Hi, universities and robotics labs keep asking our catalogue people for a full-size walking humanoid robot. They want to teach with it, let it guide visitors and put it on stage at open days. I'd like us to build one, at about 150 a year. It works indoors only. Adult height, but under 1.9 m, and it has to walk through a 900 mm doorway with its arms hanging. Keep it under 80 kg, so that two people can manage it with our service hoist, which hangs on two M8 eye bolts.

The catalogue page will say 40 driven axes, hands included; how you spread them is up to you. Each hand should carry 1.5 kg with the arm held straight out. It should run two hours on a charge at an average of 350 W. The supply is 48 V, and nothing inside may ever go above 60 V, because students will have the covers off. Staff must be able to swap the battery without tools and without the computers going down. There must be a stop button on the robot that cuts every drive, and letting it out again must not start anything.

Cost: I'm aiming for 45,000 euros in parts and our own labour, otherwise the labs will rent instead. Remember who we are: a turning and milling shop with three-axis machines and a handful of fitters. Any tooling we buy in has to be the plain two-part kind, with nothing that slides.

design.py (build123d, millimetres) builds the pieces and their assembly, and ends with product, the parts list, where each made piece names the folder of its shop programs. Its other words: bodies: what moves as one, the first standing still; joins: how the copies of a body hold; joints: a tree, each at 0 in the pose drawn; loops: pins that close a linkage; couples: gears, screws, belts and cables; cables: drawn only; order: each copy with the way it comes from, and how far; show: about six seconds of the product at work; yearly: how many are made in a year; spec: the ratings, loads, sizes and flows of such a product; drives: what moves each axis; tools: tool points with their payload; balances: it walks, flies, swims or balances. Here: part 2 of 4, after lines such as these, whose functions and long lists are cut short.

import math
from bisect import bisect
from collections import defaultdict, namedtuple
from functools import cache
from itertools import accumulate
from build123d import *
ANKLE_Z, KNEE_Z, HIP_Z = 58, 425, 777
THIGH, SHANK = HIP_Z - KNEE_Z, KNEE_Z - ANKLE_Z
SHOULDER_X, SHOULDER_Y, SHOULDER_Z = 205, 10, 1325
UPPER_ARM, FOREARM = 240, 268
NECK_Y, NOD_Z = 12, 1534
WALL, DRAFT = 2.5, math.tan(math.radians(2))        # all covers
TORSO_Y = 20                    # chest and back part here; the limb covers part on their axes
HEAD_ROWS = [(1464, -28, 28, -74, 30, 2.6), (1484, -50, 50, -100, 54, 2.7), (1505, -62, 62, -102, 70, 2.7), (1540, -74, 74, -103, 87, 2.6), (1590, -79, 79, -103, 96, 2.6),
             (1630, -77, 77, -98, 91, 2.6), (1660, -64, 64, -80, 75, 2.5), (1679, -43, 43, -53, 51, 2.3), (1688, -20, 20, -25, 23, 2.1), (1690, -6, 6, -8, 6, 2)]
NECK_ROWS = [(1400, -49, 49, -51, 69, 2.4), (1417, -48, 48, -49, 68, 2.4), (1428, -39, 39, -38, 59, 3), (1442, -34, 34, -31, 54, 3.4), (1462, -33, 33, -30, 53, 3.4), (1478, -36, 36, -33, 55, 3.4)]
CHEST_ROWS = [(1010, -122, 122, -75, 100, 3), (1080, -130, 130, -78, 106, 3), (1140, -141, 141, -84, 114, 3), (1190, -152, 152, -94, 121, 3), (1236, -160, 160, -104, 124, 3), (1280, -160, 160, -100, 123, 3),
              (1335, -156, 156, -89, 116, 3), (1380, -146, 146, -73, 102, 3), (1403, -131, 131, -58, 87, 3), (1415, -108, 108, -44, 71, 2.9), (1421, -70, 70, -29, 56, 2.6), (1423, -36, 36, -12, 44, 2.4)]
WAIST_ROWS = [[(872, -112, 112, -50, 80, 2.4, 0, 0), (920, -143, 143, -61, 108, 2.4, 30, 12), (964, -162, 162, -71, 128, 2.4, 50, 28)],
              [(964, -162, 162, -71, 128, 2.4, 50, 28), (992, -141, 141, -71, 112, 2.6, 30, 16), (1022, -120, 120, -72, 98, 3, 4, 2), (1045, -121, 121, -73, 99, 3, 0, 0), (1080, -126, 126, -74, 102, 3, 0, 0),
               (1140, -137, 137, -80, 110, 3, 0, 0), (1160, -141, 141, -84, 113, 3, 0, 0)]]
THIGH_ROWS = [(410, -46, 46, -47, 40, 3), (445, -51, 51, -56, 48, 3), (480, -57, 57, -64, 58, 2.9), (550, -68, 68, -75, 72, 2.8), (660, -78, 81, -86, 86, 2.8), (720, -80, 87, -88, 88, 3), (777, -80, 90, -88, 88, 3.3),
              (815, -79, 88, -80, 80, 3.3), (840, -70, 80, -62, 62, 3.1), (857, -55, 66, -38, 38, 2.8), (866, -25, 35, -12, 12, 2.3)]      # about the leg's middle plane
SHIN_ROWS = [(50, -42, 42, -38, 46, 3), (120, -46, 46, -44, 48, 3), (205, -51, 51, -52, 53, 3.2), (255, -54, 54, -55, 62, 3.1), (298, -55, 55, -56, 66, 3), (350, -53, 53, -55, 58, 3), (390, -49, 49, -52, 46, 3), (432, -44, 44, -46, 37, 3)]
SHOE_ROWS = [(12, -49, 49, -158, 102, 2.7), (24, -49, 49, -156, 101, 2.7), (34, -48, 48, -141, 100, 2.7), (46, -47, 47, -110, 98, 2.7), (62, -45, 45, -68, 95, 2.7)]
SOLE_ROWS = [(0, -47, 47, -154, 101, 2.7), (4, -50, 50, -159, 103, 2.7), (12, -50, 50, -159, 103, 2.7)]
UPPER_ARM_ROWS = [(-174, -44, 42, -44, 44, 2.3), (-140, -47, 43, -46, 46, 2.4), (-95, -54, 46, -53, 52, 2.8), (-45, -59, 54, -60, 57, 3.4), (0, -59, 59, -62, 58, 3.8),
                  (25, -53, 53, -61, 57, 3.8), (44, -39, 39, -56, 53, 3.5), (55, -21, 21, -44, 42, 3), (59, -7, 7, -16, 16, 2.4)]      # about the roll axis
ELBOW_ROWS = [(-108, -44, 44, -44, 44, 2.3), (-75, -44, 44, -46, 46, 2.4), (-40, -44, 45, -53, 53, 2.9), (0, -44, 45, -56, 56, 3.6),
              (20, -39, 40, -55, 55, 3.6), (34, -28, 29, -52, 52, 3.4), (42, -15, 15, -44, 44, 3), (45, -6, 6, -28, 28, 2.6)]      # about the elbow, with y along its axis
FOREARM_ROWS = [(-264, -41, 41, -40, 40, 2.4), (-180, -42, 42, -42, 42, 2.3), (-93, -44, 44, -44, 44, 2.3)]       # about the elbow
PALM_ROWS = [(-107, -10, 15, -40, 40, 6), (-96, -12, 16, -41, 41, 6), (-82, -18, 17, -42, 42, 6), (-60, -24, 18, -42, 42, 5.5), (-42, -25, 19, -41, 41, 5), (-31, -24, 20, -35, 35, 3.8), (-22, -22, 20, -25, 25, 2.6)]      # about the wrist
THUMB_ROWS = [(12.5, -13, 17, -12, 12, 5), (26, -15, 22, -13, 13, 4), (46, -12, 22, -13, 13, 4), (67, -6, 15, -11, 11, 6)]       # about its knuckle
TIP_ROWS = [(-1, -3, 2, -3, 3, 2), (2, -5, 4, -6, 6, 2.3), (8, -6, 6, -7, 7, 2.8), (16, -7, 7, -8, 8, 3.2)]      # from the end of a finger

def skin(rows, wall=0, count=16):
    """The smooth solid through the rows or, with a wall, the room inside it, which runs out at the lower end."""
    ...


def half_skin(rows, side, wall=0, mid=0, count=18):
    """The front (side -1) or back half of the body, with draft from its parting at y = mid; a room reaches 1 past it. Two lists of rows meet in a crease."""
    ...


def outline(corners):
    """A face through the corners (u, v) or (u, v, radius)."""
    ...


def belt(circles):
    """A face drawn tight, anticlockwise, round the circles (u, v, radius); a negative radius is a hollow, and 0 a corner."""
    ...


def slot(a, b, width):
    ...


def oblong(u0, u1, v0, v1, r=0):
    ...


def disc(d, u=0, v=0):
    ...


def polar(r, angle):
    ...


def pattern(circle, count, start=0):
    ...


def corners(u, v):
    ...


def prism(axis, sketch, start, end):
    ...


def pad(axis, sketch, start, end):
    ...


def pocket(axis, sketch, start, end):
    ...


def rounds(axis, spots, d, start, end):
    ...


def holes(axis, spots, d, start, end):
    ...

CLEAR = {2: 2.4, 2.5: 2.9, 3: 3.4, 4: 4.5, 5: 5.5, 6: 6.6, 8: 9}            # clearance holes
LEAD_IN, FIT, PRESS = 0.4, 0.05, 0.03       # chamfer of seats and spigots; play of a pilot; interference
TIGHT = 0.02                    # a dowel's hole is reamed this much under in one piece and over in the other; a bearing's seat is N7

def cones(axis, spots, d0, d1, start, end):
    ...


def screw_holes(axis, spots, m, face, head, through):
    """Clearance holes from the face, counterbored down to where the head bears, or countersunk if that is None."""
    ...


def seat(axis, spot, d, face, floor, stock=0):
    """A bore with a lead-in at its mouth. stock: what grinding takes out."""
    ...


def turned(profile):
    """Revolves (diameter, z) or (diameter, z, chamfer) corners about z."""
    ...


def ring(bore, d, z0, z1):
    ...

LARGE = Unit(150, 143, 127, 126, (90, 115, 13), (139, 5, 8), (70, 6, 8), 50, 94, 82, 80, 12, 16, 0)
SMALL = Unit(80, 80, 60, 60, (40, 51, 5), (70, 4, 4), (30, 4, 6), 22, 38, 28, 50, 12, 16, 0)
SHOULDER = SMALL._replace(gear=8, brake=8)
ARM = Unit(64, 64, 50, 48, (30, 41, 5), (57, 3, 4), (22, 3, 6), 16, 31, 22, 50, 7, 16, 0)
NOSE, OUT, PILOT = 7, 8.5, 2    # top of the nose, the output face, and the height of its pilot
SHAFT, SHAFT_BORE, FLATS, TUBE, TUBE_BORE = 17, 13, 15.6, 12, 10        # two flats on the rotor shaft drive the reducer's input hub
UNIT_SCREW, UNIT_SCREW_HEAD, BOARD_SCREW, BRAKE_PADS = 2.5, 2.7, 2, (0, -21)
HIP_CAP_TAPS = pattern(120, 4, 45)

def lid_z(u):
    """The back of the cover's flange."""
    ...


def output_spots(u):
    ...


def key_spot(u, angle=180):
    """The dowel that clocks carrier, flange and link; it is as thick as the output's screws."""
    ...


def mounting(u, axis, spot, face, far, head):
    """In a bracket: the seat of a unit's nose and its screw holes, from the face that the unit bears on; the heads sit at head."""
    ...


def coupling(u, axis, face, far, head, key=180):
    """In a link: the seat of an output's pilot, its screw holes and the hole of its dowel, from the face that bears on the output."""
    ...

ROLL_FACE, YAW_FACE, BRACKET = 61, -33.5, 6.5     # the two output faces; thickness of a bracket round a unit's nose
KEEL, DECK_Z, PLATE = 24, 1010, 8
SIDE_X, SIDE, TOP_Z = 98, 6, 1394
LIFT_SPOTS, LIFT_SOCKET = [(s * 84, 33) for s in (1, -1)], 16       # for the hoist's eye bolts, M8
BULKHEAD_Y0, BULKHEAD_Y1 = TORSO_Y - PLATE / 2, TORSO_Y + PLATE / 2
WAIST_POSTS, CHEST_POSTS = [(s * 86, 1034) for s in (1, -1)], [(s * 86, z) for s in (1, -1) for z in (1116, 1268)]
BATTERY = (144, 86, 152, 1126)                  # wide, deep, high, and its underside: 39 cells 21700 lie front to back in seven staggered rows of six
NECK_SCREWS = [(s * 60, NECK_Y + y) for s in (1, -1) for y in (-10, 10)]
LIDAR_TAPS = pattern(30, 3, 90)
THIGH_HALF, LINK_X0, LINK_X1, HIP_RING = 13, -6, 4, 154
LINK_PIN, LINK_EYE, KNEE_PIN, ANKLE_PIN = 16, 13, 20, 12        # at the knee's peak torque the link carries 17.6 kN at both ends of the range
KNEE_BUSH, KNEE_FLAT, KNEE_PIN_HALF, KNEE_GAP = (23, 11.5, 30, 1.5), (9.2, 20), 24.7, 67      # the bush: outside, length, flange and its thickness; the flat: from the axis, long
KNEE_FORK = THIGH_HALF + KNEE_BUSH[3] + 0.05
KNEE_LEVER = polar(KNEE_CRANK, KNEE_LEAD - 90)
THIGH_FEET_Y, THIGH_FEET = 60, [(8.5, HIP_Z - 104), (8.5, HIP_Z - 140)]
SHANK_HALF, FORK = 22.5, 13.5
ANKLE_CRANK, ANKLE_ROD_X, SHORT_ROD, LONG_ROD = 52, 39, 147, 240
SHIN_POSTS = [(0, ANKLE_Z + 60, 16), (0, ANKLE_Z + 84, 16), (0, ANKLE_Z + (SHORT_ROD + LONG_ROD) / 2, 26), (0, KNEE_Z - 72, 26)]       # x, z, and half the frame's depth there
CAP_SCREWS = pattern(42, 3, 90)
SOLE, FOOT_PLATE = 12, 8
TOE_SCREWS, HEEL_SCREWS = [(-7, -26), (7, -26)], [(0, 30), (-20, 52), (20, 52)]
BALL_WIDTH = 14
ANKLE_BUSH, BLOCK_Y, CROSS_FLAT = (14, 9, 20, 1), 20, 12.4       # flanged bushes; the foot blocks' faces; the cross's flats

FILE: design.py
def make_link_bolt():
    """ISO 7379; its shoulder is a little shorter than the shank is wide."""
    end = 0.2 - 2 * SHANK_HALF
    with BuildPart() as part:
        turned([(0, end - 18), (12, end - 18, 1), (12, end), (LINK_PIN - 0.02, end, 0.5), (LINK_PIN - 0.02, 0), (24, 0), (24, 11, 1), (0, 11)])
        pocket("z", outline(pattern(8 / math.cos(math.pi / 6), 6)), 11, 5)
    return part.part


def make_knee_pin(stock=0):
    """It slides in, between the two caps; a set screw bears on its flat."""
    with BuildPart() as part:
        turned([(12, -KNEE_PIN_HALF, LEAD_IN), (KNEE_PIN + stock, -KNEE_PIN_HALF, 0.8 + stock / 2), (KNEE_PIN + stock, KNEE_PIN_HALF, 0.8 + stock / 2), (12, KNEE_PIN_HALF, LEAD_IN)])
        pocket("z", oblong(-KNEE_PIN, -KNEE_FLAT[0], -KNEE_PIN, KNEE_PIN), -KNEE_FLAT[1] / 2, KNEE_FLAT[1] / 2)
    return part.part


def make_knee_cap():
    floor = KNEE_PIN_HALF + 0.2 - SHANK_HALF
    with BuildPart() as part:
        turned([(27, 0), (54, 0), (54, 13, 2.5), (34, 13), (28, 10), (0, 10), (0, floor), (27, floor)])
        screw_holes("z", CAP_SCREWS, 3, 13, 5, 0)
    return part.part


def make_shank():
    """About the ankle. It is the same to front and back, so one piece serves both legs."""
    low, high, levers = SHORT_ROD, LONG_ROD, [(s * KNEE_LEVER[0], SHANK + KNEE_LEVER[1]) for s in (1, -1)]
    with BuildPart() as part:
        pad("x", outline([(-16, -16, 15), (16, -16, 15), (16, 93, 8), (26, 102, 4), (26, SHANK + 26, 25), (-26, SHANK + 26, 25), (-26, 102, 4), (-16, 93, 8)]), -SHANK_HALF, SHANK_HALF)
        for z in (low, high):
            pad("x", disc(SMALL.d + 8, 0, z), -SHANK_HALF, SHANK_HALF)
        add(rounds("x", levers, LINK_PIN + 14, -SHANK_HALF, SHANK_HALF))
        fillet(part.edges().filter_by(Axis.X).filter_by(lambda e: abs(abs(e.center().Y) - 26) < 0.01 and 107 < e.center().Z < SHANK - 20), 6.5)
        for s, z in ((1, low), (-1, high)):
            holes("x", [(0, z)], SMALL.d + 1, -s * SHANK_HALF, s * (SHANK_HALF - NOSE))
            mounting(SMALL, "x", (0, z), s * (SHANK_HALF - NOSE), s * SHANK_HALF, s * (SHANK_HALF - 4))
            holes("x", [(y, SHANK + z) for y, z in CAP_SCREWS], 3, s * SHANK_HALF, s * FORK)
            for spot, d in (((0, SHANK), KNEE_BUSH[0]), ((0, 0), ANKLE_BUSH[0]), *((lever, LINK_PIN) for lever in levers)):
                seat("x", spot, d, s * SHANK_HALF, 0)
        pocket("y", oblong(-KNEE_FORK, KNEE_FORK, SHANK - KNEE_GAP, SHANK + 40, 7), -35, 35)
        pocket("y", oblong(-FORK, FORK, -30, 42, 7), -30, 30)
        holes("y", [(x, z - ANKLE_Z) for x, z, _ in SHIN_POSTS], CLEAR[3], -26, 26)
    return part.part


def make_ankle_crank():
    with BuildPart() as part:
        pad("z", belt([(0, 0, 21), (ANKLE_CRANK, 0, 9)]), OUT, OUT + 8)
        coupling(SMALL, "z", OUT, OUT + 8, OUT + 4)
        holes("z", [(ANKLE_CRANK, 0)], 8, OUT, OUT + 8)
    return part.part


ROD_END = 24        # from the middle of a ball to the rod; the lock nut lies in this length


def make_ankle_rod(length):
    with BuildPart() as part:
        turned([(0, ROD_END + 22), (8, ROD_END + 22), (8, ROD_END), (12, ROD_END, 0.5), (12, length - ROD_END, 0.5), (8, length - ROD_END), (8, length - ROD_END - 22), (0, length - ROD_END - 22)])
    return part.part


def make_rod_end():
    with BuildPart() as part:
        pad("x", belt([(0, 0, 11), (0, 12, 4.5)]), -3.2, 3.2)
        pad("z", disc(8), 11, 40)
        Sphere(8.03, mode=Mode.SUBTRACT)
    return part.part


def make_ankle_cross():
    """Its journals are the roll axis; the pitch pin goes through its middle. Shoulders and flats run on the bushes' flanges."""
    shoulder = BLOCK_Y - ANKLE_BUSH[3] - 0.1
    end = shoulder + ANKLE_BUSH[1]
    with BuildPart() as part:
        turned([(0, -end), (ANKLE_PIN, -end, LEAD_IN), (ANKLE_PIN, -shoulder), (20, -shoulder), (28, -12), (28, 12), (20, shoulder), (ANKLE_PIN, shoulder), (ANKLE_PIN, end, LEAD_IN), (0, end)])
        for s in (1, -1):
            pocket("x", oblong(-14, 14, -shoulder, shoulder), s * CROSS_FLAT, s * 15)
            seat("x", (0, 0), ANKLE_PIN - TIGHT, s * CROSS_FLAT, 0)
    return part.part


def make_flanged_bush(pin, outside, length, flange, thick):
    """The back of its flange lies on z = 0."""
    with BuildPart() as part:
        turned([(pin + 0.04, thick - length), (outside + PRESS, thick - length, 0.3), (outside + PRESS, 0), (flange, 0), (flange, thick), (pin + 0.04, thick, 0.3)])
    return part.part


def make_foot_block(heel):
    """About the ankle. Each holds a roll bush; the heel block also takes the rods."""
    s, floor = 1 if heel else -1, SOLE + FOOT_PLATE - ANKLE_Z
    with BuildPart() as part:
        pad("y", outline([(-13, floor), (13, floor), (13, 13, 12), (-13, 13, 12)]), BLOCK_Y * s, ANKLE_CRANK - 8 if heel else -32)
        if heel:
            pad("x", oblong(ANKLE_CRANK - 8, ANKLE_CRANK + 8, floor, 7), BALL_WIDTH / 2 - ANKLE_ROD_X, ANKLE_ROD_X - BALL_WIDTH / 2)
            for x in (ANKLE_ROD_X - BALL_WIDTH / 2, BALL_WIDTH / 2 - ANKLE_ROD_X):
                holes("x", [(ANKLE_CRANK, 0)], 8, x, x - math.copysign(21, x))
        seat("y", (0, 0), ANKLE_BUSH[0], BLOCK_Y * s, (BLOCK_Y + ANKLE_BUSH[1]) * s)
        holes("z", HEEL_SCREWS if heel else TOE_SCREWS, 5, floor, floor + 16)
    return part.part


def make_foot_plate():
    with BuildPart() as part:
        pad("z", outline([(40, -105, 40), (42, -20, 80), (36, 84, 28), (-36, 84, 28), (-42, -20, 80), (-40, -105, 40), (-20, -142, 18), (20, -142, 18)]), SOLE, SOLE + FOOT_PLATE)
        pocket("z", oblong(-26, 26, -118, -44, 12), SOLE + 3, SOLE + FOOT_PLATE)
        screw_holes("z", TOE_SCREWS + HEEL_SCREWS, 5, SOLE, None, SOLE + FOOT_PLATE)
    return part.part


def make_sole():
    with BuildPart() as part:
        add(skin(SOLE_ROWS, count=6))
        pocket("x", outline([(-42, -1), (-8, 5, 20), (30, 5, 4), (36, -1)]), -60, 60)     # the arch
        holes("z", TOE_SCREWS + HEEL_SCREWS, 11.5, -1, SOLE)
    return part.part


# ---------------------------------------------------------------- arms
ARM_FACE, ARM_PLATE = 33, 6     # shoulder roll and elbow outputs lie this far from the arm's middle
HUB_X0, HUB_X1, SHOULDER_GRIP = SIDE_X + OUT, 135, 24.5
TWIST_Z, ROLL_Z, DISC = -169.5, -102.5, 9       # output faces of the two twist units, from shoulder and elbow
ELBOW_TOP, ELBOW_HALF, ELBOW_D = UPPER_ARM + TWIST_Z - DISC, 31, 76
ELBOW_SCREWS, WRIST_SCREWS = corners(37, 8), [(26, 0), (-26, 0)]
ELBOW_DOWELS, WRIST_DOWELS, DISC_DOWEL = [(37, 0), (-37, 0)], [(18.5, 0), (-18.5, 0)], 3
ARM_RIB, ARM_WAY_Z, STAY_TOP, STAY_FOOT = 8, -91, -50, 3.5
STAY_SCREWS, STAY_FOOT_SCREWS = [(0, -56), (0, -73)], [(x, TWIST_Z + OUT - BRACKET / 2) for x in (-7, 7)]
ARM_FEET, ARM_TIES = [(0, -38), (0, -118)], [(-28, -84), (27, -84)]
CHEEK_POSTS, CHEEK_SCREWS = [(-20, 0), (20, 0)], [(y, ROLL_Z + OUT - BRACKET / 2) for y in (-7, 7)]
WRIST_TOP, WRIST_BALL_X, WRIST_BALL_Y, WRIST_SERVO = FOREARM + ROLL_Z - DISC, 20, 16.5, 130
WRIST_BALL, WRIST_BALL_SCREW, WRIST_LUG = 12, 4, WRIST_BALL_X - BALL_WIDTH / 2
FOREARM_POSTS = [(0, 50), (0, 100)]             # above the wrist
HAND_Z, HAND_SCREWS = -22, corners(*polar(16, 20))


def make_shoulder_hub():
    end = OUT + HUB_X1 - HUB_X0
    with BuildPart() as part:
        turned([(11, OUT + 2.5), (SMALL.pilot, OUT + 2.5), (SMALL.pilot, OUT, LEAD_IN), (44, OUT, LEAD_IN), (44, end - 14), (90, end - 14, 0.8), (90, end - 4, 2), (56, end - 4), (48, end),
                (SMALL.pilot - FIT, end), (SMALL.pilot - FIT, end + 2, LEAD_IN), (11, end + 2)])
        holes("z", output_spots(SMALL), CLEAR[4], OUT, end)
        holes("z", [key_spot(SMALL)], 4 + TIGHT, OUT, end)
    return part.part


def make_shoulder_bracket():
    """About the roll axis: a ring for the roll unit, part of a sleeve round it, and the neck to the hub."""
    face, root = ARM_FACE - OUT, HUB_X1 - SHOULDER_X
    with BuildPart() as part:
        pad("y", disc(92), -19.5, face + BRACKET)
        pocket("y", oblong(-26, 50, -50, 50), -19.5, face)
        pad("y", oblong(root, -30, -20, 20), -19.5, 19.5)
        fillet(part.edges().filter_by(Axis.Y).filter_by(lambda e: abs(abs(e.center().Z) - 20) < 0.01 and e.center().X > root + 1), 6.5)
        holes("y", [(0, 0)], SMALL.d + 1, -19.5, face)
        mounting(SHOULDER, "y", (0, 0), face, face + BRACKET, face + 2.5)
        seat("x", (0, 0), SMALL.pilot, root, root + 2.5)
        holes("x", [(0, 0)], TUBE_BORE + 1, root, root + 23.5)
        pocket("y", slot((root + 11, 0), (root + 20, 0), 8.6), -19.5, 0)     # the cable leaves forward, and its plug passes
        holes("x", [key_spot(SMALL, 0)], 4 - TIGHT, root, -34)
        holes("x", output_spots(SMALL), CLEAR[4], root, root + SHOULDER_GRIP)
        holes("x", output_spots(SMALL), 8, root + SHOULDER_GRIP, -34)
    return part.part


def shelf(face):
    """The ring that holds a twist unit, output down, at the foot of a plate that stands on +y; a second leg is screwed to its other side."""
    low, high = face + OUT - BRACKET, face + OUT
    pad("z", belt([(0, 0, 33), (12, ARM_FACE, 0), (12, ARM_FACE + ARM_PLATE, 0), (-12, ARM_FACE + ARM_PLATE, 0), (-12, ARM_FACE, 0)]), low, high)
    pad("z", outline([(-12, -ARM_FACE), (12, -ARM_FACE), (22, -24), (-22, -24)]), low, high)
    mounting(ARM, "z", (0, 0), high, low, high - 3.5)
    holes("y", [(x, (low + high) / 2) for x in (-7, 7)], 3, -ARM_FACE, 8 - ARM_FACE)


def make_upper_arm_frame():
    """A channel from the shoulder down to the stay, which closes the frame round the twist unit."""
    back = ARM_FACE + ARM_PLATE
    with BuildPart() as part:
        pad("y", belt([(0, 0, 24), (-12, TWIST_Z + OUT, 0), (12, TWIST_Z + OUT, 0)]), ARM_FACE, back + ARM_RIB)
        pocket("y", belt([(0, 0, 19.5), (-22, -26, -10), (-22, -78, -10), (-30, -90, 0), (-30, TWIST_Z, 0), (30, TWIST_Z, 0), (30, -90, 0), (22, -78, -10), (22, -26, -10)]), back, back + ARM_RIB)
        shelf(TWIST_Z)
        coupling(SHOULDER, "y", ARM_FACE, back, back, 0)
        holes("y", ARM_FEET, 3, ARM_FACE, back)
        holes("y", STAY_SCREWS, CLEAR[5], ARM_FACE, back)
        holes("y", [(0, ARM_WAY_Z)], 12, ARM_FACE, back)      # cable way
    return part.part


def make_upper_arm_stay():
    front, foot = -ARM_FACE - ARM_PLATE, TWIST_Z + OUT - BRACKET - 1
    with BuildPart() as part:
        pad("x", outline([(ARM_FACE, STAY_TOP), (front, STAY_TOP, 12), (front, foot + 16), (-ARM_FACE - STAY_FOOT, foot + 10, 8), (-ARM_FACE - STAY_FOOT, foot), (-ARM_FACE, foot),
                          (-ARM_FACE, STAY_TOP - 14, 8), (-8, STAY_TOP - 14, 20), (14, STAY_TOP - 29, 6), (ARM_FACE, STAY_TOP - 29)]), -12, 12)
        holes("y", STAY_SCREWS, 5, ARM_FACE, ARM_FACE - 15)
        holes("y", STAY_FOOT_SCREWS, CLEAR[3], -ARM_FACE, front)
    return part.part


def make_twist_disc(d, spots, dowels):
    with BuildPart() as part:
        turned([(11, OUT + 2.5), (ARM.pilot, OUT + 2.5), (ARM.pilot, OUT, LEAD_IN), (d, OUT, 0.8), (d, OUT + DISC, 0.8), (11, OUT + DISC)])
        screw_holes("z", output_spots(ARM), 3, OUT + DISC, OUT + 5, OUT)
        holes("z", [key_spot(ARM)], 3 + TIGHT, OUT, OUT + DISC)
        holes("z", spots, 4, OUT, OUT + DISC)
        holes("z", dowels, DISC_DOWEL - TIGHT, OUT, OUT + DISC)
    return part.part


def make_elbow_housing():
    face = ARM_FACE - OUT
    with BuildPart() as part:
        pad("x", belt([(0, 0, ELBOW_D / 2), (27, 46.5, -12), (15, ELBOW_TOP, 0), (-15, ELBOW_TOP, 0), (-27, 46.5, -12)]), -ELBOW_HALF, ELBOW_HALF)
        pad("x", oblong(-15, 15, ELBOW_TOP - 7, ELBOW_TOP), -41.5, 41.5)
        holes("x", [(0, 0)], ARM.d + 1, -ELBOW_HALF, face)
        mounting(ARM, "x", (0, 0), face, ELBOW_HALF, face + 3.5)
        holes("z", ELBOW_SCREWS, CLEAR[4], ELBOW_TOP - 7, ELBOW_TOP)
        holes("z", ELBOW_DOWELS, DISC_DOWEL + TIGHT, ELBOW_TOP - 7, ELBOW_TOP)
        holes("z", [(0, 0)], TUBE_BORE + 1, ELBOW_TOP, 0)
        pocket("x", slot((0, 47), (0, 43), 13), -ELBOW_HALF, 0)     # the cable turns inward, and down behind the unit
        pocket("x", oblong(-6.5, 6.5, 20, 43), -ELBOW_HALF, -19)
    return part.part


def forearm_plate(foot):
    pad("y", belt([(0, 0, 25), (-12, foot, 0), (12, foot, 0)]), ARM_FACE, ARM_FACE + ARM_PLATE)
    holes("y", CHEEK_POSTS, 3, ARM_FACE, ARM_FACE + ARM_PLATE)
    holes("y", [(0, -41)], 16, ARM_FACE, ARM_FACE + ARM_PLATE)      # cable way


def make_forearm_frame():
    """About the elbow, with y along its axis."""
    with BuildPart() as part:
        forearm_plate(ROLL_Z + OUT - BRACKET)
        shelf(ROLL_Z)
        coupling(ARM, "y", ARM_FACE, ARM_FACE + ARM_PLATE, ARM_FACE + ARM_PLATE, 0)
    return part.part


def make_forearm_cheek():
    with BuildPart() as part:
        forearm_plate(ROLL_Z + OUT - BRACKET - 1.5)
        holes("y", [(0, 0)], 22, ARM_FACE, ARM_FACE + ARM_PLATE)
        screw_holes("y", CHEEK_SCREWS, 3, ARM_FACE + ARM_PLATE, ARM_FACE + 3, ARM_FACE)
    return part.part


def make_wrist_frame():
    """About the wrist: a spine with ears at the top, a boss for the two servos and a fork for the cross."""
    side = [(7.3, -6), (13, -6), (13, 26, 4), (8, 36, 6), (8, WRIST_SERVO - 16, 6), (WRIST_LUG, WRIST_SERVO - 7), (WRIST_LUG, WRIST_TOP - 10, 3.5), (32, WRIST_TOP - 10), (32, WRIST_TOP), (7, WRIST_TOP), (7, WRIST_TOP - 12, 4)]
    with BuildPart() as part:
        pad("y", outline([(7.3, 20, 4), *side, *[(-c[0], *c[1:]) for c in side[::-1]], (-7.3, 20, 4)]), -6, 6)
        pad("y", oblong(-WRIST_LUG, WRIST_LUG, WRIST_SERVO - 5, WRIST_SERVO + 5), 6, WRIST_BALL_Y + 4.5)
        holes("x", [(0, 0)], 5.03, -13, 13)
        for s in (1, -1):
            holes("x", [(WRIST_BALL_Y, WRIST_SERVO)], WRIST_BALL_SCREW, WRIST_LUG * s, 4.5 * s)
        holes("y", FOREARM_POSTS, CLEAR[3], -6, 6)
        holes("z", WRIST_SCREWS, CLEAR[4], WRIST_TOP - 10, WRIST_TOP)
        holes("z", WRIST_DOWELS, DISC_DOWEL + TIGHT, WRIST_TOP - 10, WRIST_TOP)
    return part.part


def make_wrist_cross():
    with BuildPart() as part:
        pad("y", oblong(-7, 7, -5, 5, 2), -11, 11)
        holes("x", [(0, 0)], 4.98, -7, 7)
        holes("y", [(0, 0)], 4.98, -11, 11)
    return part.part


def make_hand_flange():
    """About the wrist. Its rear lug takes the balls of both servos."""
    with BuildPart() as part:
        pad("z", belt([(0, 0, 22), (WRIST_LUG, 21, 0), (-WRIST_LUG, 21, 0)]), HAND_Z, HAND_Z + 6)
        pad("y", oblong(-6, 6, HAND_Z + 6, 4.5), -11.3, -18)
        pad("y", oblong(-WRIST_LUG, WRIST_LUG, HAND_Z + 6, 4.5), 11.3, 21)
        holes("y", [(0, 0)], 5.03, -18, 21)
        for s in (1, -1):
            holes("x", [(WRIST_BALL_Y, 0)], WRIST_BALL_SCREW, WRIST_LUG * s, 4.5 * s)
        holes("z", HAND_SCREWS, CLEAR[3], HAND_Z, HAND_Z + 6)
        holes("z", [(0, 0)], 9, HAND_Z, HAND_Z + 6)
    return part.part


def make_wrist_servo(rod):
    """Case and rod of a linear servo, each with its eye; the lower ball is the origin."""
    z = 0 if rod else WRIST_SERVO
    with BuildPart() as part:
        pad("x", belt([(0, z, WRIST_BALL / 2 + 1.8), (0, z + (11 if rod else -13), 2)]), -1.5, 1.5)
        if rod:
            pad("z", disc(4), 10, 62)
        else:
            pad("z", oblong(-7.5, 7.5, -11, 11, 7), 34, WRIST_SERVO - 12)
            holes("z", [(0, 0)], 4.06, 34, 84)
        with Locations((0, 0, z)):
            Sphere(WRIST_BALL / 2 + 0.03, mode=Mode.SUBTRACT)
    return part.part


# ---------------------------------------------------------------- hands
# A finger's frame lies on its knuckle: it points down, bends toward -x, and its servo lies above.
PHALANX, FINGER_TIP, THUMB_TIP, FINGER_HALF, TONGUE = 36, 45, 22, 8, 4.7
FINGER_PIN, RUNNING, SEATED, BONDED = 2, 2.2, 2.03, 2.1        # printed pin holes are opened to these sizes with a hand drill
PUSH = (5.5, 5)                 # the servo's pin, with the finger straight
ANCHOR, HEEL = (-4.8, 4.4), (4.8, 4.4)          # the link's pins, from the knuckle and from the middle joint
LINK_Y0, LINK_Y1, PUSH_Y = 0.2, 1.2, 3.1
SERVO_Z, SERVO_LONG, SERVO_HALF, LEAD_Z = 17, 38, 5, 46
KNUCKLE_SCREW, KNUCKLE_TIE = (0, SERVO_Z + SERVO_LONG + 6), (-5.6, 27.5)      # one screw above the servo, and one beside it that takes the grip
ROD, ROD_HEAD, GUIDE_Z = 3.2, 2.3, -7.5      # the head of the servo's rod runs in a guide, which takes the side thrust of the slot
FINGERS = [(-28.5, -106), (-9.5, -112), (9.5, -110), (28.5, -104)]      # index to little finger: y and z of the knuckle
THUMB_AXIS, THUMB_Z, THUMB_TURN, THUMB_SLOPE, THUMB_BEND = (-20, -27), -40, 30, 48, 52
THUMB_KNUCKLE, THUMB_PIN = Pos(-57, 0, -47) * Rot(0, THUMB_SLOPE, 0) * Rot(0, 0, 180), 3        # from the swing axis, with the thumb pointing to -x
THUMB_PUSH = PUSH[0] * math.tan(math.radians(THUMB_TURN - 45))      # the swing servo's pin, along its stroke from the swing axis
COVER_X, HAND_UNIT_SCREWS, KNUCKLE_HALF = 9, [(-9.5, -39), (9.5, -39)], 9.2


def make_knuckle():
    """It holds a servo, and carries the finger and the upper end of its link."""
    top = KNUCKLE_SCREW[1] + 4
    with BuildPart() as part:
        pad("y", belt([(0, 0, 4), (4, 12, 0), (-7.6, 12, 0), (*ANCHOR, 2.8)]), -TONGUE, TONGUE)
        pad("y", outline([(-7.6, 12), (11.5, 12), (11.5, top), (-3, top), (-3, 24)]), -KNUCKLE_HALF, KNUCKLE_HALF)
        pad("y", outline([(0, 12), (0, -3), (3.5, GUIDE_Z, 2), (10.5, GUIDE_Z, 2), (11.5, 12)]), -TONGUE, TONGUE)
        pocket("y", oblong(-9, 4, GUIDE_Z - 1, 8.5), LINK_Y0 - 0.2, LINK_Y1 + 0.2)
        pocket("y", oblong(PUSH[0] - ROD_HEAD - 0.1, PUSH[0] + ROD_HEAD + 0.1, GUIDE_Z - 1, SERVO_Z), LINK_Y1 + 0.2, KNUCKLE_HALF)
        pocket("y", oblong(-1, PUSH[0], GUIDE_Z - 1, -4), LINK_Y1 + 0.2, TONGUE)
        pocket("z", oblong(PUSH[0] - SERVO_HALF - 0.1, 12, PUSH_Y - SERVO_HALF - 0.1, KNUCKLE_HALF + 1), SERVO_Z - 0.1, SERVO_Z + SERVO_LONG + 0.1)
        holes("y", [(0, 0), ANCHOR], BONDED, -TONGUE, TONGUE)
        screw_holes("x", [KNUCKLE_SCREW, KNUCKLE_TIE], 2, 11.5, -1, -3)
        holes("x", [(PUSH_Y, LEAD_Z)], 3, -3, 1)        # for the servo's lead
    return part.part


def make_finger_servo(rod):
    with BuildPart() as part:
        if rod:
            pad("y", belt([(*PUSH, ROD_HEAD), (PUSH[0], PUSH[1] + 5, 1.3)]), PUSH_Y - 1.4, PUSH_Y + 1.4)
            pad("z", disc(ROD, PUSH[0], PUSH_Y), PUSH[1] + 4, SERVO_Z + 18)
            holes("y", [PUSH], SEATED, 0, TONGUE)
        else:
            pad("z", oblong(PUSH[0] - SERVO_HALF, PUSH[0] + SERVO_HALF, PUSH_Y - SERVO_HALF, PUSH_Y + SERVO_HALF, 1), SERVO_Z, SERVO_Z + SERVO_LONG)
            holes("z", [(PUSH[0], PUSH_Y)], ROD + 0.06, SERVO_Z, SERVO_Z + 27)
    return part.part


def push_slot():
    angle = math.degrees(math.atan2(PUSH[1], PUSH[0]))
    return slot(polar(PUSH[0] - 0.3, angle), polar(math.hypot(*PUSH) + 0.6, angle), RUNNING)


def make_phalanx():
    with BuildPart() as part:
        pad("y", belt([(0, 0, 7), (0, -PHALANX, 6.8), (107, -16, -100), (*PUSH, 3.4)]), -FINGER_HALF, FINGER_HALF)
        fillet(part.faces().filter_by(Axis.Y).edges(), 1)
        pocket("y", outline([(-12, 12), (-12, -50), (12, -50), (12, -25), (5.4, -25), (4.4, -20), (4.4, -11), (12, -11), (12, 12)]), -TONGUE - 0.3, TONGUE + 0.3)
        holes("y", [(0, 0), (0, -PHALANX)], RUNNING, -FINGER_HALF, FINGER_HALF)
        pocket("y", push_slot(), 0, FINGER_HALF)
    return part.part


def make_fingertip(length):
    with BuildPart() as part:
        add(skin([(z - length + 1, *row) for z, *row in TIP_ROWS if z < length - 10] + [(-7.5, *TIP_ROWS[-1][1:])], count=9))
        pad("y", belt([(0, 0, 4.5), (-5, -9, 0), (5.5, -9, 0), (*HEEL, 2.6)]), -TONGUE, TONGUE)
        pocket("y", oblong(-6, 9, -7.5, 9), LINK_Y0 - 0.2, LINK_Y1 + 0.2)
        holes("y", [(0, 0), HEEL], BONDED, -TONGUE, TONGUE)
    return part.part


FINGER_LINK = math.hypot(HEEL[0] - ANCHOR[0], HEEL[1] - PHALANX - ANCHOR[1])


def make_finger_link():
    with BuildPart() as part:
        pad("z", belt([(0, 0, 2.2), (FINGER_LINK / 2, -101.3, -100), (FINGER_LINK, 0, 2.2), (FINGER_LINK / 2, 101.3, -100)]), 0, LINK_Y1 - LINK_Y0)
        holes("z", [(0, 0), (FINGER_LINK, 0)], RUNNING, 0, LINK_Y1 - LINK_Y0)
    return part.part


def palm_room():
    """The beds of the four knuckles."""
    tops = [(y + s * 9.5, z + KNUCKLE_SCREW[1] + 4.2) for y, z in FINGERS for s in (-1, 1)]
    pocket("x", outline([(tops[0][0], -110), *tops, (tops[-1][0], -110)]), -3, 12)
    chins = [(y + s * 9.5, z + 24.2) for y, z in FINGERS for s in (-1, 1)]
    pocket("x", outline([(chins[0][0], -110), *chins, (chins[-1][0], -110)]), -8, -3)


def make_palm(s):
    """As a left one. The knuckles are the same in both hands, so their second screws lie to the other side in the right."""
    x, y = THUMB_AXIS
    with BuildPart() as part:
        add(skin(PALM_ROWS, count=10))
        pocket("x", oblong(-50, 50, -110, -32), COVER_X, 30)
        pocket("x", oblong(-50, 50, -110, -96), -30, 30)
        palm_room()
        pocket("z", oblong(-30, x + 12.4, -50, y + 13), THUMB_Z + 8.3, -110)       # the thumb swings here
        pad("z", belt([(x, y, 4), (-6, y - 3, 0), (-6, y + 12, 0), (x + 2, y + 12, 0)]), THUMB_Z + 8.3, THUMB_Z + 13)
        pad("z", belt([(x, y, 3.5), (-6, y - 4, 0), (-6, y + 4, 0)]), THUMB_Z - 6, THUMB_Z - 2.2)
        pad("z", oblong(x + PUSH[0] + ROD_HEAD + 0.1, x + 13, y - 6, y + 13.5), THUMB_Z + 1.4, THUMB_Z + 9)       # the guide of the swing servo's rod
        pocket("y", oblong(x + PUSH[0] - 5.1, x + PUSH[0] + 5.1, THUMB_Z - 2.1, THUMB_Z + 8.1), y + 12, 50)       # the swing servo, which goes in from behind
        pocket("x", oblong(-8, 21, -75, -53, 2), -11, -3)        # the hand's controller
        pocket("x", oblong(-34, 35, -69, -55, 2), -8, -3)       # and the ways of its leads
        holes("z", [(-8, 20)], 4, THUMB_Z + 2, -56)
        holes("z", [THUMB_AXIS], THUMB_PIN + 0.1, HAND_Z, THUMB_Z - 6)
        holes("z", [(x + PUSH[0], y + THUMB_PUSH)], RUNNING, THUMB_Z, THUMB_Z - 6)      # the swing servo's pin goes in here
        holes("z", HAND_SCREWS, INSERT, HAND_Z, HAND_Z - 7.5)
        holes("z", [(0, 0)], 8, HAND_Z, -34)
        holes("z", [(-5.5, 0)], 6, -27, -56)
        holes("x", [(a + s * u, b + v) for a, b in FINGERS for u, v in (KNUCKLE_SCREW, KNUCKLE_TIE)], 1.7, -3, -8.2)
        holes("x", HAND_UNIT_SCREWS, 1.7, COVER_X, 2)
    return part.part


def make_hand_cover():
    with BuildPart() as part:
        add(skin(PALM_ROWS, count=10))
        add(prism("x", oblong(-50, 50, -110, -32.3), COVER_X, 30), mode=Mode.INTERSECT)
        palm_room()
        screw_holes("x", HAND_UNIT_SCREWS, 2, 30, COVER_X + 2, COVER_X)
    return part.part


def make_thumb_base():
    """About the swing axis: the ball of the thumb, which holds a knuckle, and the slotted lever for the swing servo."""
    with BuildPart() as part:
        add(skin(THUMB_ROWS, count=7).moved(THUMB_KNUCKLE))
        pad("z", belt([(0, 0, 3), (-22, 7, 0), (-22, -7, 0)]), -1.9, 8)
        pad("z", belt([(0, 0, 5), (*polar(4.8, -45), 7)]), -1.9, 1.1)
        add(prism("y", outline([(-7.7, 10), (11.6, 10), (11.6, 65.1), (-3.1, 65.1), (-3.1, 24.1), (-7.7, 12.1)]), -KNUCKLE_HALF - 0.1, KNUCKLE_HALF + 0.1).moved(THUMB_KNUCKLE), mode=Mode.SUBTRACT)
        add(prism("x", oblong(-5, 5, LEAD_Z - 2, LEAD_Z + 2, 1.9), -20, 0).moved(THUMB_KNUCKLE), mode=Mode.SUBTRACT)
        pocket("z", slot(polar(PUSH[0] - 0.3, -45), polar(math.sqrt(2) * PUSH[0] + 0.3, -45), RUNNING), -1.9, 1.1)
        holes("z", [(0, 0)], THUMB_PIN + 0.2, -1.9, 8)
    return part.part


# ---------------------------------------------------------------- covers
# A moulded half: its outer body and room; bosses that stand in the room; openings that the core forms, and those that the cavity forms.
Half = namedtuple("Half", "outer room bosses inside outside")
INSERT, WELL, WELL_FLOOR, BOSS_WALL, FAR = 4, 7, 3, 1.8, 150
INSERT_BONDED = INSERT + 0.1    # resin doesn't melt, so its inserts are bonded
STANDOFF = {"chest": 70, "waist": 50, "thigh": 50, "upper arm": 25}      # from the short posts of a front half to the frame or the back half


def moulded(half):
    with BuildPart() as hollow:
        add(half.room)
        if half.bosses:
            add(half.bosses, mode=Mode.SUBTRACT)
    with BuildPart() as part:
        add(half.outer)
        for opening in (*half.outside, *half.inside):
            add(opening, mode=Mode.SUBTRACT)
        add(hollow.part, mode=Mode.SUBTRACT)
    return part.part

def tapered(spots, d, level, side):
    """Round posts or wells along y that are d across at that level, and widen toward the side."""
    return cones("y", spots, d, d + FAR * DRAFT * 0.6, level, level + side * FAR)


def insert_posts(spots, level):
    """Hollow posts on a front half, which end at that level in a brass insert."""
    return [post.cut(*rounds("y", [spot], INSERT, level + 1, level - 5), *cones("y", [spot], 3.7, 2.5, level - 5, level - 80)) for spot, post in zip(spots, tapered(spots, 2 * INSERT, level, -1))]


def wells(spots, level, side=1):
    """Wells for screws, which stand on that level: the bosses, and their hollows."""
    return tapered(spots, WELL + 2 * BOSS_WALL, level, side), tapered(spots, WELL, level + side * WELL_FLOOR, side) + rounds("y", spots, CLEAR[3], level - side * 0.5, level + side * (WELL_FLOOR + 1))


def window(u0, u1, v0, v1, r, level, side):
    """An oblong along y that widens toward the side."""
    grown = 80 * DRAFT
    ends = [oblong(u0 - g, u1 + g, v0 - g, v1 + g, r + g).outer_wire().moved(Plane.XZ.offset(-y).location) for g, y in ((0, level), (grown, level + 80 * side))]
    return Solid.make_loft(ends, ruled=True)


def notch(corner_list, side, toward, mid=0):
    """An opening through a half's edge, seen along y; it moves toward (x, z) as it goes outward, for draft."""
    return Solid.extrude(outline(corner_list).moved(Plane.XZ.offset(2 * side - mid).location), Vector(toward[0] * DRAFT, side, toward[1] * DRAFT) * FAR)


def across(corner_list, x0=-200, x1=200):
    """An opening seen along x, in (y, z)."""
    return prism("x", outline(corner_list), x0, x1)


THIGH_TIES = [(x, z) for x in (-48, 48) for z in (620, 660)]
HIP_CAP, HIP_CAP_RING, HIP_CAP_X = 110, 88, THIGH_HALF - lid_z(LARGE)


@cache
def thigh_half(side):
    top = notch([(48, 900), (48, 724, 40), (-52, 680, 40), (-120, 680), (-120, 900)], side, (1, -1))
    cap = rounds("x", [(0, HIP_Z)], HIP_CAP, 60, 120)
    if side < 0:
        return Half(half_skin(THIGH_ROWS, -1), half_skin(THIGH_ROWS, -1, WALL), insert_posts(THIGH_TIES, -STANDOFF["thigh"]), cap, [top, across([(2, 423), (-14, 425, 10), (-28, 450, 10), (-90, 453), (-90, 400), (2, 400)])])
    (tie_bosses, tie_wells), (foot_bosses, foot_wells) = wells(THIGH_TIES, 0), wells(THIGH_FEET, THIGH_FEET_Y)
    calf = [across([(-2, 423), (6, 424, 3), (24, 500, 30), (100, 530), (100, 400), (-2, 400)]), window(-56, 56, 460, 607, 40, 18, 1)]       # the calf lies here when the knee is bent
    return Half(half_skin(THIGH_ROWS, 1), half_skin(THIGH_ROWS, 1, WALL), tie_bosses + foot_bosses, cap, [top, *calf, *tie_wells, *foot_wells])


def make_hip_cap():
    """A shallow dome with a ring groove, screwed by two ears to the knee unit's cover."""
    high = THIGH_ROWS[6][2] - HIP_CAP_X
    crown = [(d, high - (d / HIP_CAP) ** 2.6 * 7) for d in (HIP_CAP - 1.5, 96, 80, 60, 36, 0)]
    groove = ring(HIP_CAP_RING - 1.5, HIP_CAP_RING + 1.5, high - 4.9, high)
    with BuildPart() as part:
        with BuildSketch(Plane.XZ):
            with BuildLine():
                outer = Spline(*[(d / 2, z) for d, z in crown])
                inner = Spline(*[(min(d, HIP_CAP - 5.5) / 2, z - WALL) for d, z in crown])
                Polyline(outer @ 0, (HIP_CAP / 2 - 0.75, 0), (HIP_CAP / 2 - 2.75, 0), inner @ 0)
                Line(outer @ 1, inner @ 1)
            make_face()
        revolve(axis=Axis.Z)
        add(groove, mode=Mode.SUBTRACT)
        for s in (1, -1):
            pocket("y", oblong(-32, 32, -5, 15, 4), 35 * s, 60 * s)      # cable ways
        for u, v in HIP_CAP_TAPS[::2]:
            pad("z", slot((u, v), (0.93 * u, 0.93 * v), 7), 0, WALL)
        holes("z", HIP_CAP_TAPS[::2], CLEAR[UNIT_SCREW], 0, WALL)
    return part.part


def panel_edge(gap):
    return [(-80, 440), (-30 + gap / 3, 440), (-30 + gap / 3, 358), (-31 + gap, 352), (-45 + gap, 247 - gap, 3), (-80, 245 - gap)]


@cache
def shin_half(side):
    outer, room = half_skin(SHIN_ROWS, side), half_skin(SHIN_ROWS, side, WALL)
    if side < 0:
        bosses = [insert_posts([(x, z)], -depth)[0] for x, z, depth in SHIN_POSTS[:2]]
        ankle = across([(2, 76), (-13, 75, 6), (-27, 63, 20), (-60, 60), (-60, 40), (2, 40)])
        return Half(outer, room, bosses, [ankle], [across(panel_edge(4)), across([(2, 408), (-28, 399), (-80, 397), (-80, 440), (2, 440)])])
    bosses, bores = (sum(group, []) for group in zip(*(wells([(x, z)], depth) for x, z, depth in SHIN_POSTS[:3])))
    outer_rod = across([(22.5, 60), (22.5, 258, 10), (90, 268), (90, 60)], 22, 90).rotate(Axis.Z, 3)
    inner_rod = across([(24, 60), (24, 270), (90, 270), (90, 60)], -90, -29).rotate(Axis.Z, -3)
    inner_crank = across([(24, 246), (35, 262, 10), (35, 312, 20), (20, 334, 6), (24, 380), (90, 380), (90, 246)], -90, -22).rotate(Axis.Z, -3)
    channel = across([(21.5, 125.5), (21.5, 156.5), (90, 159), (90, 123)], -90, -26.5).rotate(Axis.Z, -3)      # it ties the inner flank to the calf, past the rod
    heel = [across([(19, 60), (19, 109, 5), (90, 112), (90, 60)], *ends).rotate(Axis.Z, turn) for ends, turn in (((25, 90), 3), ((-90, -25), -3))]      # the rod ends rise into these
    top = across([(-2, 408), (5, 405, 3), (30, 340, 40), (90, 282), (90, 440), (-2, 440)])
    return Half(outer, room, [*bosses, channel], [], [across([(-2, 76), (23, 77.5, 10), (60, 128), (60, 40), (-2, 40)]), *heel, outer_rod, inner_rod, inner_crank, top, *bores])


def make_shin_panel():
    bosses = [insert_posts([(x, z)], -depth)[0] for x, z, depth in SHIN_POSTS[2:]]
    rest = across([(10, 40), (10, 440), (-80, 440), (-80, 427), (-39, 426, 5), (-30, 400), (-30, 358), (-37, 356, 2), (-41, 321, 2), (-35.3, 320), *panel_edge(0)[4:], (-80, 40)])      # with a notch in each edge
    return moulded(Half(half_skin(SHIN_ROWS, -1), half_skin(SHIN_ROWS, -1, WALL), bosses, [], [rest.cut(*bosses)]))


SHOE_SEAM = -33


def make_shoe(heel):
    """The toe cap, or the heel cup behind it."""
    with BuildPart() as part:
        add(skin(SHOE_ROWS, count=9))
        pocket("x", outline([(-118, 70), (-104, 45, 6), (-60, 55, 6), (SHOE_SEAM + 3, 37, 3), (110, 46), (110, 70)]), -60, 60)
        seam, end = (0.3, -170) if heel else (-0.3, 120)
        pocket("x", oblong(*sorted((end, SHOE_SEAM + seam)), 0, 70), -60, 60)
        add(skin(SHOE_ROWS, WALL, count=9), mode=Mode.SUBTRACT)
    return part.part


@cache
def upper_arm_half(side):
    c, s = polar(1, 31)     # the bracket swings in a slot, which runs from the armpit over the top to a round end on the outside
    gap = Solid.extrude(outline([(-16, -1), (-15.2, 22.2, 16), (90, 23.2), (90, -1)]).moved(Plane((140 * c, 0, 140 * s), x_dir=(-s, 0, c), z_dir=(-side * c, 0, -side * s)).location), (-280 * c, 0, -280 * s))
    end = across([(-2 * side, -166), (70 * side, -164), (70 * side, -190), (-2 * side, -190)])
    outer, room = half_skin(UPPER_ARM_ROWS, side), half_skin(UPPER_ARM_ROWS, side, WALL)
    if side < 0:
        return Half(outer, room, insert_posts(ARM_TIES, -STANDOFF["upper arm"]), [gap], [end])
    (tie_bosses, tie_wells), (foot_bosses, foot_wells) = wells(ARM_TIES, 0), wells(ARM_FEET, ARM_FACE + ARM_PLATE)
    return Half(outer, room, tie_bosses + foot_bosses, [gap], [end, *tie_wells, *foot_wells])


ELBOW_CAP, ELBOW_CAP_Y, SEAM = 58, 49, 0.25


@cache
def elbow_half():
    """One cheek, with +x to the front; the drum shows between the two."""
    crook = across([(-1, 60), (ELBOW_HALF + 1.5, 60), (ELBOW_HALF + 1.5, -66, 27), (-1, -70)], 0, 70)
    back = across([(-1, 60), (ELBOW_HALF + 1.5, 60), (ELBOW_HALF + 1.5, -34, 14), (-1, -36)], -70, 0)
    bosses, hollows = wells(CHEEK_POSTS, ARM_FACE + ARM_PLATE)
    end = across([(-2, -100), (70, -98), (70, -120), (-2, -120)])
    return Half(half_skin(ELBOW_ROWS, 1, mid=SEAM), half_skin(ELBOW_ROWS, 1, WALL, SEAM), bosses + tapered([(0, 0)], ELBOW_CAP + 4, ELBOW_CAP_Y - 2, 1), [crook, back], [end, *tapered([(0, 0)], ELBOW_CAP, ELBOW_CAP_Y, 1), *hollows])


def make_elbow_cap():
    """Two magnets hold it on the heads of the cheek's screws."""
    with BuildPart() as part:
        turned([(0, 0), (ELBOW_CAP - 1.5, 0), (ELBOW_CAP - 1.5, 4.4), (ELBOW_CAP - 4, 5.4), (40, 6.4), (20, 7), (0, 7)])
        holes("z", CHEEK_POSTS, 6.1, 0, 1)
    return part.part


@cache
def forearm_half(side):
    spots = [(x, z - FOREARM) for x, z in FOREARM_POSTS]
    bosses, bores = (insert_posts(spots, -6), []) if side < 0 else wells(spots, 6)
    cuff = across([(-2 * side, -257), (14 * side, -256, 30), (60 * side, -246 if side < 0 else -254), (60 * side, -280), (-2 * side, -280)])
    top = across([(-2 * side, -100.8), (70 * side, -102.2), (70 * side, -80), (-2 * side, -80)])
    return Half(half_skin(FOREARM_ROWS, side, count=8), half_skin(FOREARM_ROWS, side, WALL, count=8), bosses, [], [cuff, top, *bores])


FLAT_X, FLAT_LEAN, FLAT_DRAFT = 137, 4, 5       # the flat round each shoulder: its place at the axis, and how it leans in upward and outward
PORTS, PORT_D, PORT_Y = [(-54, 1385), (0, 1383), (54, 1385)], 17, -58
STRIP, STRIP_Y = (-84, 84, 1318, 1346, 13.9), -76
DOOR, DOOR_SCREWS = (-78, 78, 1120, 1284, 10), [(-45, 1200), (45, 1200)]
BUTTONS, BUTTON_Y = [(0, 1340, 22.2), (46, 1340, 16.2), (80, 1336, 16.2)], 102        # stop, start and reset
DOOR_RISE = 11      # the battery's door stands this far out of the back
SPEAKERS, SPEAKER_D, SPEAKER_Y = [(-56, 1036), (56, 1036)], 30, -58
EYE, EYE_Y = (-30, 30, 1023, 1049, 6), -68      # the depth camera's window
WAIST_EDGE = [(37, 1137, 14), (104, 1034, 60), (150, 1016)]     # where the chest ends over the waist cover


def flattened(body, side, wall):
    for s in (1, -1):
        normal = Vector(s, side * math.tan(math.radians(FLAT_DRAFT)), math.tan(math.radians(FLAT_LEAN))).normalized()
        body = body.split(Plane(Vector(s * FLAT_X, TORSO_Y, SHOULDER_Z) - normal * wall, z_dir=normal), Keep.BOTTOM)
    return body


def grown(box, by):
    return box[0] - by, box[1] + by, box[2] - by, box[3] + by, box[4] + by


def both_sides(half_edge):
    return [*[(-c[0], *c[1:]) for c in half_edge[::-1]], *half_edge]


@cache
def chest_skin(side, wall):
    return flattened(half_skin(CHEST_ROWS, side, wall, TORSO_Y, 26), side, wall)


@cache
def chest_half(side):
    arms = [prism("x", belt([(SHOULDER_Y, SHOULDER_Z, 47), (TORSO_Y + 1, SHOULDER_Z - 47.5, 0), (TORSO_Y + 1, SHOULDER_Z + 47.5, 0)]) if side < 0 else disc(97, SHOULDER_Y, SHOULDER_Z), 110 * s, 180 * s) for s in (1, -1)]
    neck = prism("z", outline([(-52, TORSO_Y - side), (-50, -53 if side < 0 else 71, 44), (50, -53 if side < 0 else 71, 44), (52, TORSO_Y - side)]), 1395, 1440)
    if side < 0:
        bosses = insert_posts(CHEST_POSTS, BULKHEAD_Y0 - STANDOFF["chest"])
        pads = tapered(PORTS, PORT_D + 4, PORT_Y + 2, -1) + [window(*grown(STRIP, 2), STRIP_Y + 2, -1)]
        recesses = tapered(PORTS, PORT_D, PORT_Y, -1) + rounds("y", PORTS, 6, PORT_Y - 1, PORT_Y + 3) + [window(*STRIP, STRIP_Y, -1)] + rounds("y", [(0, 1332)], 6, STRIP_Y - 1, STRIP_Y + 3)
        return Half(chest_skin(-1, 0), chest_skin(-1, WALL), bosses + pads, [*arms, neck], [notch([*both_sides(WAIST_EDGE), (150, 990), (-150, 990)], -1, (0, 1), TORSO_Y), *recesses])
    bosses, hollows = wells(CHEST_POSTS, BULKHEAD_Y1)
    pads = [p for x, z, d in BUTTONS for p in tapered([(x, z)], d + 16, BUTTON_Y - WALL, 1)]
    recesses = [p for x, z, d in BUTTONS for p in tapered([(x, z)], d + 12, BUTTON_Y, 1) + rounds("y", [(x, z)], d, BUTTON_Y + 1, BUTTON_Y - 4)]
    vents = [window(-76, -30, z, z + 4, 1.9, 85, 1) for z in range(1312, 1360, 12)]
    hoist = [prism("z", outline([(x - 12, TORSO_Y - 1), (x + 12, TORSO_Y - 1), (x + 11, y + 12, 10), (x - 11, y + 12, 10)]), 1405, 1440) for x, y in LIFT_SPOTS]       # eye bolts go in with the shells on
    return Half(chest_skin(1, 0), chest_skin(1, WALL), bosses + pads, [*arms, neck, *hoist], [across([(TORSO_Y - 2, 1024), (140, 1028), (140, 990), (TORSO_Y - 2, 990)]), window(*DOOR, 90, 1), *hollows, *recesses, *vents])


def make_status_strip():
    with BuildPart() as part:
        add(chest_skin(-1, 0))
        add(window(*grown(STRIP, -0.25), STRIP_Y - 2, -1), mode=Mode.INTERSECT)
    return part.part


def make_battery_door():
    """A shallow lid that is screwed to the pack, and comes out with it."""
    bosses, hollows = wells(DOOR_SCREWS, BULKHEAD_Y1 + BATTERY[1] + 2)
    with BuildPart() as room:
        add(chest_skin(1, WALL).moved(Pos(0, DOOR_RISE, 0)))
        add(window(*grown(DOOR, -0.6 - WALL), 90, 1), mode=Mode.INTERSECT)
        add(bosses, mode=Mode.SUBTRACT)
    with BuildPart() as part:
        add(chest_skin(1, 0).moved(Pos(0, DOOR_RISE, 0)))
        add(window(*grown(DOOR, -0.6), 102, 1), mode=Mode.INTERSECT)
        add([room.part, *hollows], mode=Mode.SUBTRACT)
        pocket("y", oblong(-25, 25, 1256, 1272, 7), 100, 140)       # finger hole
    return part.part


@cache
def waist_half(side):
    outer, room = half_skin(WAIST_ROWS, side, 0, TORSO_Y, 24), half_skin(WAIST_ROWS, side, WALL, TORSO_Y, 24)
    if side < 0:
        bosses = insert_posts(WAIST_POSTS, BULKHEAD_Y0 - STANDOFF["waist"])
        top = notch([*both_sides([(x + 4, z + 14, *r) for x, z, *r in WAIST_EDGE[:2]] + [(170, 1044)]), (170, 1190), (-170, 1190)], -1, (0, -1), TORSO_Y)
        pads = tapered(SPEAKERS, SPEAKER_D + 4, SPEAKER_Y + 2, -1) + [window(*grown(EYE, 2), EYE_Y + 2, -1)]
        recesses = tapered(SPEAKERS, SPEAKER_D, SPEAKER_Y, -1) + rounds("y", SPEAKERS, 8, SPEAKER_Y - 1, SPEAKER_Y + 3) + [window(*EYE, EYE_Y, -1), window(*grown(EYE, -4), EYE_Y + 3, -1), window(-38, 38, 860, 902, 6, -40, -1)]
        return Half(outer, room, bosses + pads, [across([(TORSO_Y + 2, 928), (8, 909, 20), (-20, 896, 80), (-100, 882), (-100, 850), (TORSO_Y + 2, 850)])], [top, *recesses])
    bosses, hollows = wells(WAIST_POSTS, BULKHEAD_Y1)
    hips = across([(TORSO_Y - 2, 925), (28, 927, 10), (48, 954, 40), (116, 986, 40), (160, 992), (160, 850), (TORSO_Y - 2, 850)])
    return Half(outer, room, bosses, [], [hips, across([(TORSO_Y - 2, 1048), (140, 1044), (140, 1190), (TORSO_Y - 2, 1190)]), *hollows])


def make_eye_window():
    u0, u1, v0, v1, r = grown(EYE, -0.3)
    with BuildPart() as part:
        pad("z", oblong(u0, u1, (v0 - v1) / 2, (v1 - v0) / 2, r), 0, 3)
    return part.part


def make_lens(d, length, glass):
    """A round camera or speaker with a sunk face."""
    with BuildPart() as part:
        turned([(0, 0), (d, 0), (d, length, 0.8), (glass + 2, length), (glass, length - 1), (0, length - 0.3)])
    return part.part


def make_button(d, cap):
    with BuildPart() as part:
        turned([(0, -26), (d - 0.2, -26), (d - 0.2, 0), (d + 6, 0), (d + 6, 14), (d, 14), (d, 24), (cap, 24), (cap, 35, 4), (0, 35)] if cap > d else
               [(0, -20), (d - 0.2, -20), (d - 0.2, 0), (d + 4, 0), (d + 4, 2, 0.8), (cap, 2), (cap, 3.5), (0, 3.5)])
    return part.part


# ---------------------------------------------------------------- neck and head
NECK_Z0, NECK_Z1 = TOP_Z + PLATE, NECK_ROWS[-1][0]
SERVO_HIGH, HORN, SERVO_TAPS, HORN_TAPS = 34, 2, [(x, y) for x in (-11, 11) for y in (-20, 6)], pattern(16, 4, 45)
YOKE, YOKE_SIZE, YOKE_X, YOKE_Z = 3, (12, 32, 48), -(SERVO_HIGH + HORN) / 2, NECK_Z1 + SERVO_HIGH + HORN
SIDE_PANEL = [(-110, 1487), (-83, 1488, 2), (-59, 1538, 90), (-55, 1644, 42), (52, 1662, 50), (72, 1560, 90), (44, 1470), (44, 1440), (-110, 1440)]       # the visor's edge, in (y, z)
CROWN_Y, FACE_Y, HEAD_SCREWS = 20, -44, corners(54, 24)
FACE_Z, HEAD_ARM, HEAD_GAP = 1592, 6, 0.3
VISOR_POSTS, HEAD_BACK_POSTS, HEAD_BACK_Y = [(s * 42, FACE_Z) for s in (1, -1)], [(s * 23, FACE_Z + 27) for s in (1, -1)], 76


def make_neck():
    """Four struts over a flared collar; the lidar looks out between them."""
    with BuildPart() as part:
        add(skin(NECK_ROWS, count=10))
        pocket("x", outline([(NECK_Y - 26, 1436, 9), (NECK_Y + 22, 1436, 9), (NECK_Y + 26, 1473, 8), (NECK_Y - 29, 1473, 8)]), -60, 60)
        pocket("y", outline([(-16, 1432, 9), (16, 1432, 9), (21, 1472, 6), (-21, 1472, 6)]), -80, 100)
        pad("z", oblong(-66, 66, NECK_Y - 17, NECK_Y + 17, 6), NECK_Z0 - 1, NECK_Z0 + 4)
        pocket("z", oblong(-80, 80, -80, 100), NECK_Z0 - 5, NECK_Z0)
        pocket("z", oblong(-24, 24, NECK_Y - 31, NECK_Y + 33, 12), NECK_Z0, NECK_Z1 - 4)
        pocket("z", oblong(-40, 40, NECK_Y - 52, NECK_Y + 46, 36), NECK_Z0, NECK_Z0 + 14)
        holes("z", NECK_SCREWS, CLEAR[3], NECK_Z0, NECK_Z0 + 5)
        holes("z", [(x, NECK_Y + y) for x, y in SERVO_TAPS], CLEAR[2.5], NECK_Z1 - 5, NECK_Z1)
        holes("z", [(0, NECK_Y + 24)], 10, NECK_Z1 - 5, NECK_Z1)
    return part.part


def make_lidar():
    with BuildPart() as part:
        pad("z", disc(42), 0, 26)
        with Locations((0, 0, 26)):
            Sphere(19)
        holes("z", LIDAR_TAPS, 3, 0, 8)
    return part.part


def make_neck_servo(horn):
    with BuildPart() as part:
        if horn:
            turned([(0, SERVO_HIGH - 8), (8, SERVO_HIGH - 8), (8, SERVO_HIGH - 3), (20.5, SERVO_HIGH - 3), (20.5, SERVO_HIGH + HORN), (0, SERVO_HIGH + HORN)])
            holes("z", HORN_TAPS, 2, SERVO_HIGH + HORN, SERVO_HIGH - 3)
        else:
            pad("z", oblong(-14.25, 14.25, -34, 12.5, 3), 0, SERVO_HIGH)
            holes("z", [(0, 0)], 21, SERVO_HIGH, SERVO_HIGH - 3.1)
            holes("z", [(0, 0)], 8.06, SERVO_HIGH, SERVO_HIGH - 8.1)
            holes("z", SERVO_TAPS, 2.5, 0, 6)
    return part.part


def make_neck_yoke():
    """About the yaw axis: an angle of sheet from the yaw horn to the back of the pitch servo."""
    x, (foot, wide, high) = YOKE_X, YOKE_SIZE
    with BuildPart() as part:
        pad("y", outline([(foot, 0), (foot, YOKE), (x, YOKE, YOKE), (x, high), (x - YOKE, high), (x - YOKE, 0, 2 * YOKE)]), -wide / 2, wide / 2)
        holes("z", HORN_TAPS, CLEAR[2], 0, YOKE)
        holes("x", [(a, NOD_Z - YOKE_Z - b) for a, b in SERVO_TAPS], CLEAR[2.5], x, x - YOKE)
    return part.part


def make_head_frame():
    x = (SERVO_HIGH + HORN) / 2
    with BuildPart() as part:
        pad("y", oblong(-60, 60, FACE_Z - 32, FACE_Z + 32, 8), FACE_Y - 4, FACE_Y)
        pad("x", belt([(NECK_Y, NOD_Z, 14), (NECK_Y + 6, FACE_Z + 32, 0), (FACE_Y - 1, FACE_Z + 32, 0), (FACE_Y - 1, FACE_Z - 32, 0)]), x, x + HEAD_ARM)
        pad("z", oblong(-30, 30, FACE_Y - 1, NECK_Y + 6, 6), FACE_Z + 28, FACE_Z + 32)
        for a, b in HEAD_BACK_POSTS:
            pad("y", oblong(a - 5, a + 5, b - 5, b + 5), FACE_Y - 1, HEAD_BACK_Y)
        holes("x", [(NECK_Y + a, NOD_Z + b) for a, b in HORN_TAPS], CLEAR[2], x, x + HEAD_ARM)
        holes("y", [(a, FACE_Z + b) for a, b in HEAD_SCREWS] + VISOR_POSTS, CLEAR[3], FACE_Y - 4, FACE_Y)
        holes("y", HEAD_BACK_POSTS, INSERT, HEAD_BACK_Y, HEAD_BACK_Y - 8)
        holes("y", [(0, FACE_Z)], 12, FACE_Y - 4, FACE_Y)
    return part.part


@cache
def head_wall():
    return skin(HEAD_ROWS, count=22).cut(across([(-120, 1466), (-55, 1470, 30), (110, 1519), (110, 1440), (-120, 1440)]))


def make_head_side():
    spots = [(a, FACE_Z + b) for a, b in HEAD_SCREWS if a > 0]
    with BuildPart() as room:
        add(skin(HEAD_ROWS, WALL, count=22))
        for a, b in spots:
            pocket("y", oblong(a - 5, 90, b - 5, b + 5, 2), FACE_Y, FACE_Y + 8)
    with BuildPart() as part:
        add(head_wall())
        add(across(SIDE_PANEL, HEAD_GAP / 2, 100), mode=Mode.INTERSECT)
        add(room.part, mode=Mode.SUBTRACT)
        holes("y", spots, INSERT_BONDED, FACE_Y, FACE_Y + 8)
    return part.part


def make_head_band(side):
    """The visor (side -1), whose posts are screwed to the frame from behind, and the shell that covers those screws."""
    posts = rounds("y", VISOR_POSTS, 2 * INSERT, FACE_Y - 4, -110) if side < 0 else rounds("y", HEAD_BACK_POSTS, WELL + 2 * BOSS_WALL, HEAD_BACK_Y, 110)
    with BuildPart() as part:
        add(head_wall())
        pocket("y", oblong(-100, 100, 1440, 1700), CROWN_Y + side * HEAD_GAP / 2, -200 * side)
        for room in (prism("x", Face(outline(SIDE_PANEL).outer_wire().offset_2d(HEAD_GAP, Kind.INTERSECTION)), -100, 100), skin(HEAD_ROWS, WALL, count=22)):
            add(room.cut(*posts), mode=Mode.SUBTRACT)
        if side < 0:
            holes("y", VISOR_POSTS, INSERT_BONDED, FACE_Y - 4, FACE_Y - 12)
        else:
            holes("y", HEAD_BACK_POSTS, WELL, HEAD_BACK_Y + WELL_FLOOR, 110)
            holes("y", HEAD_BACK_POSTS, CLEAR[3], HEAD_BACK_Y, 110)
    return part.part
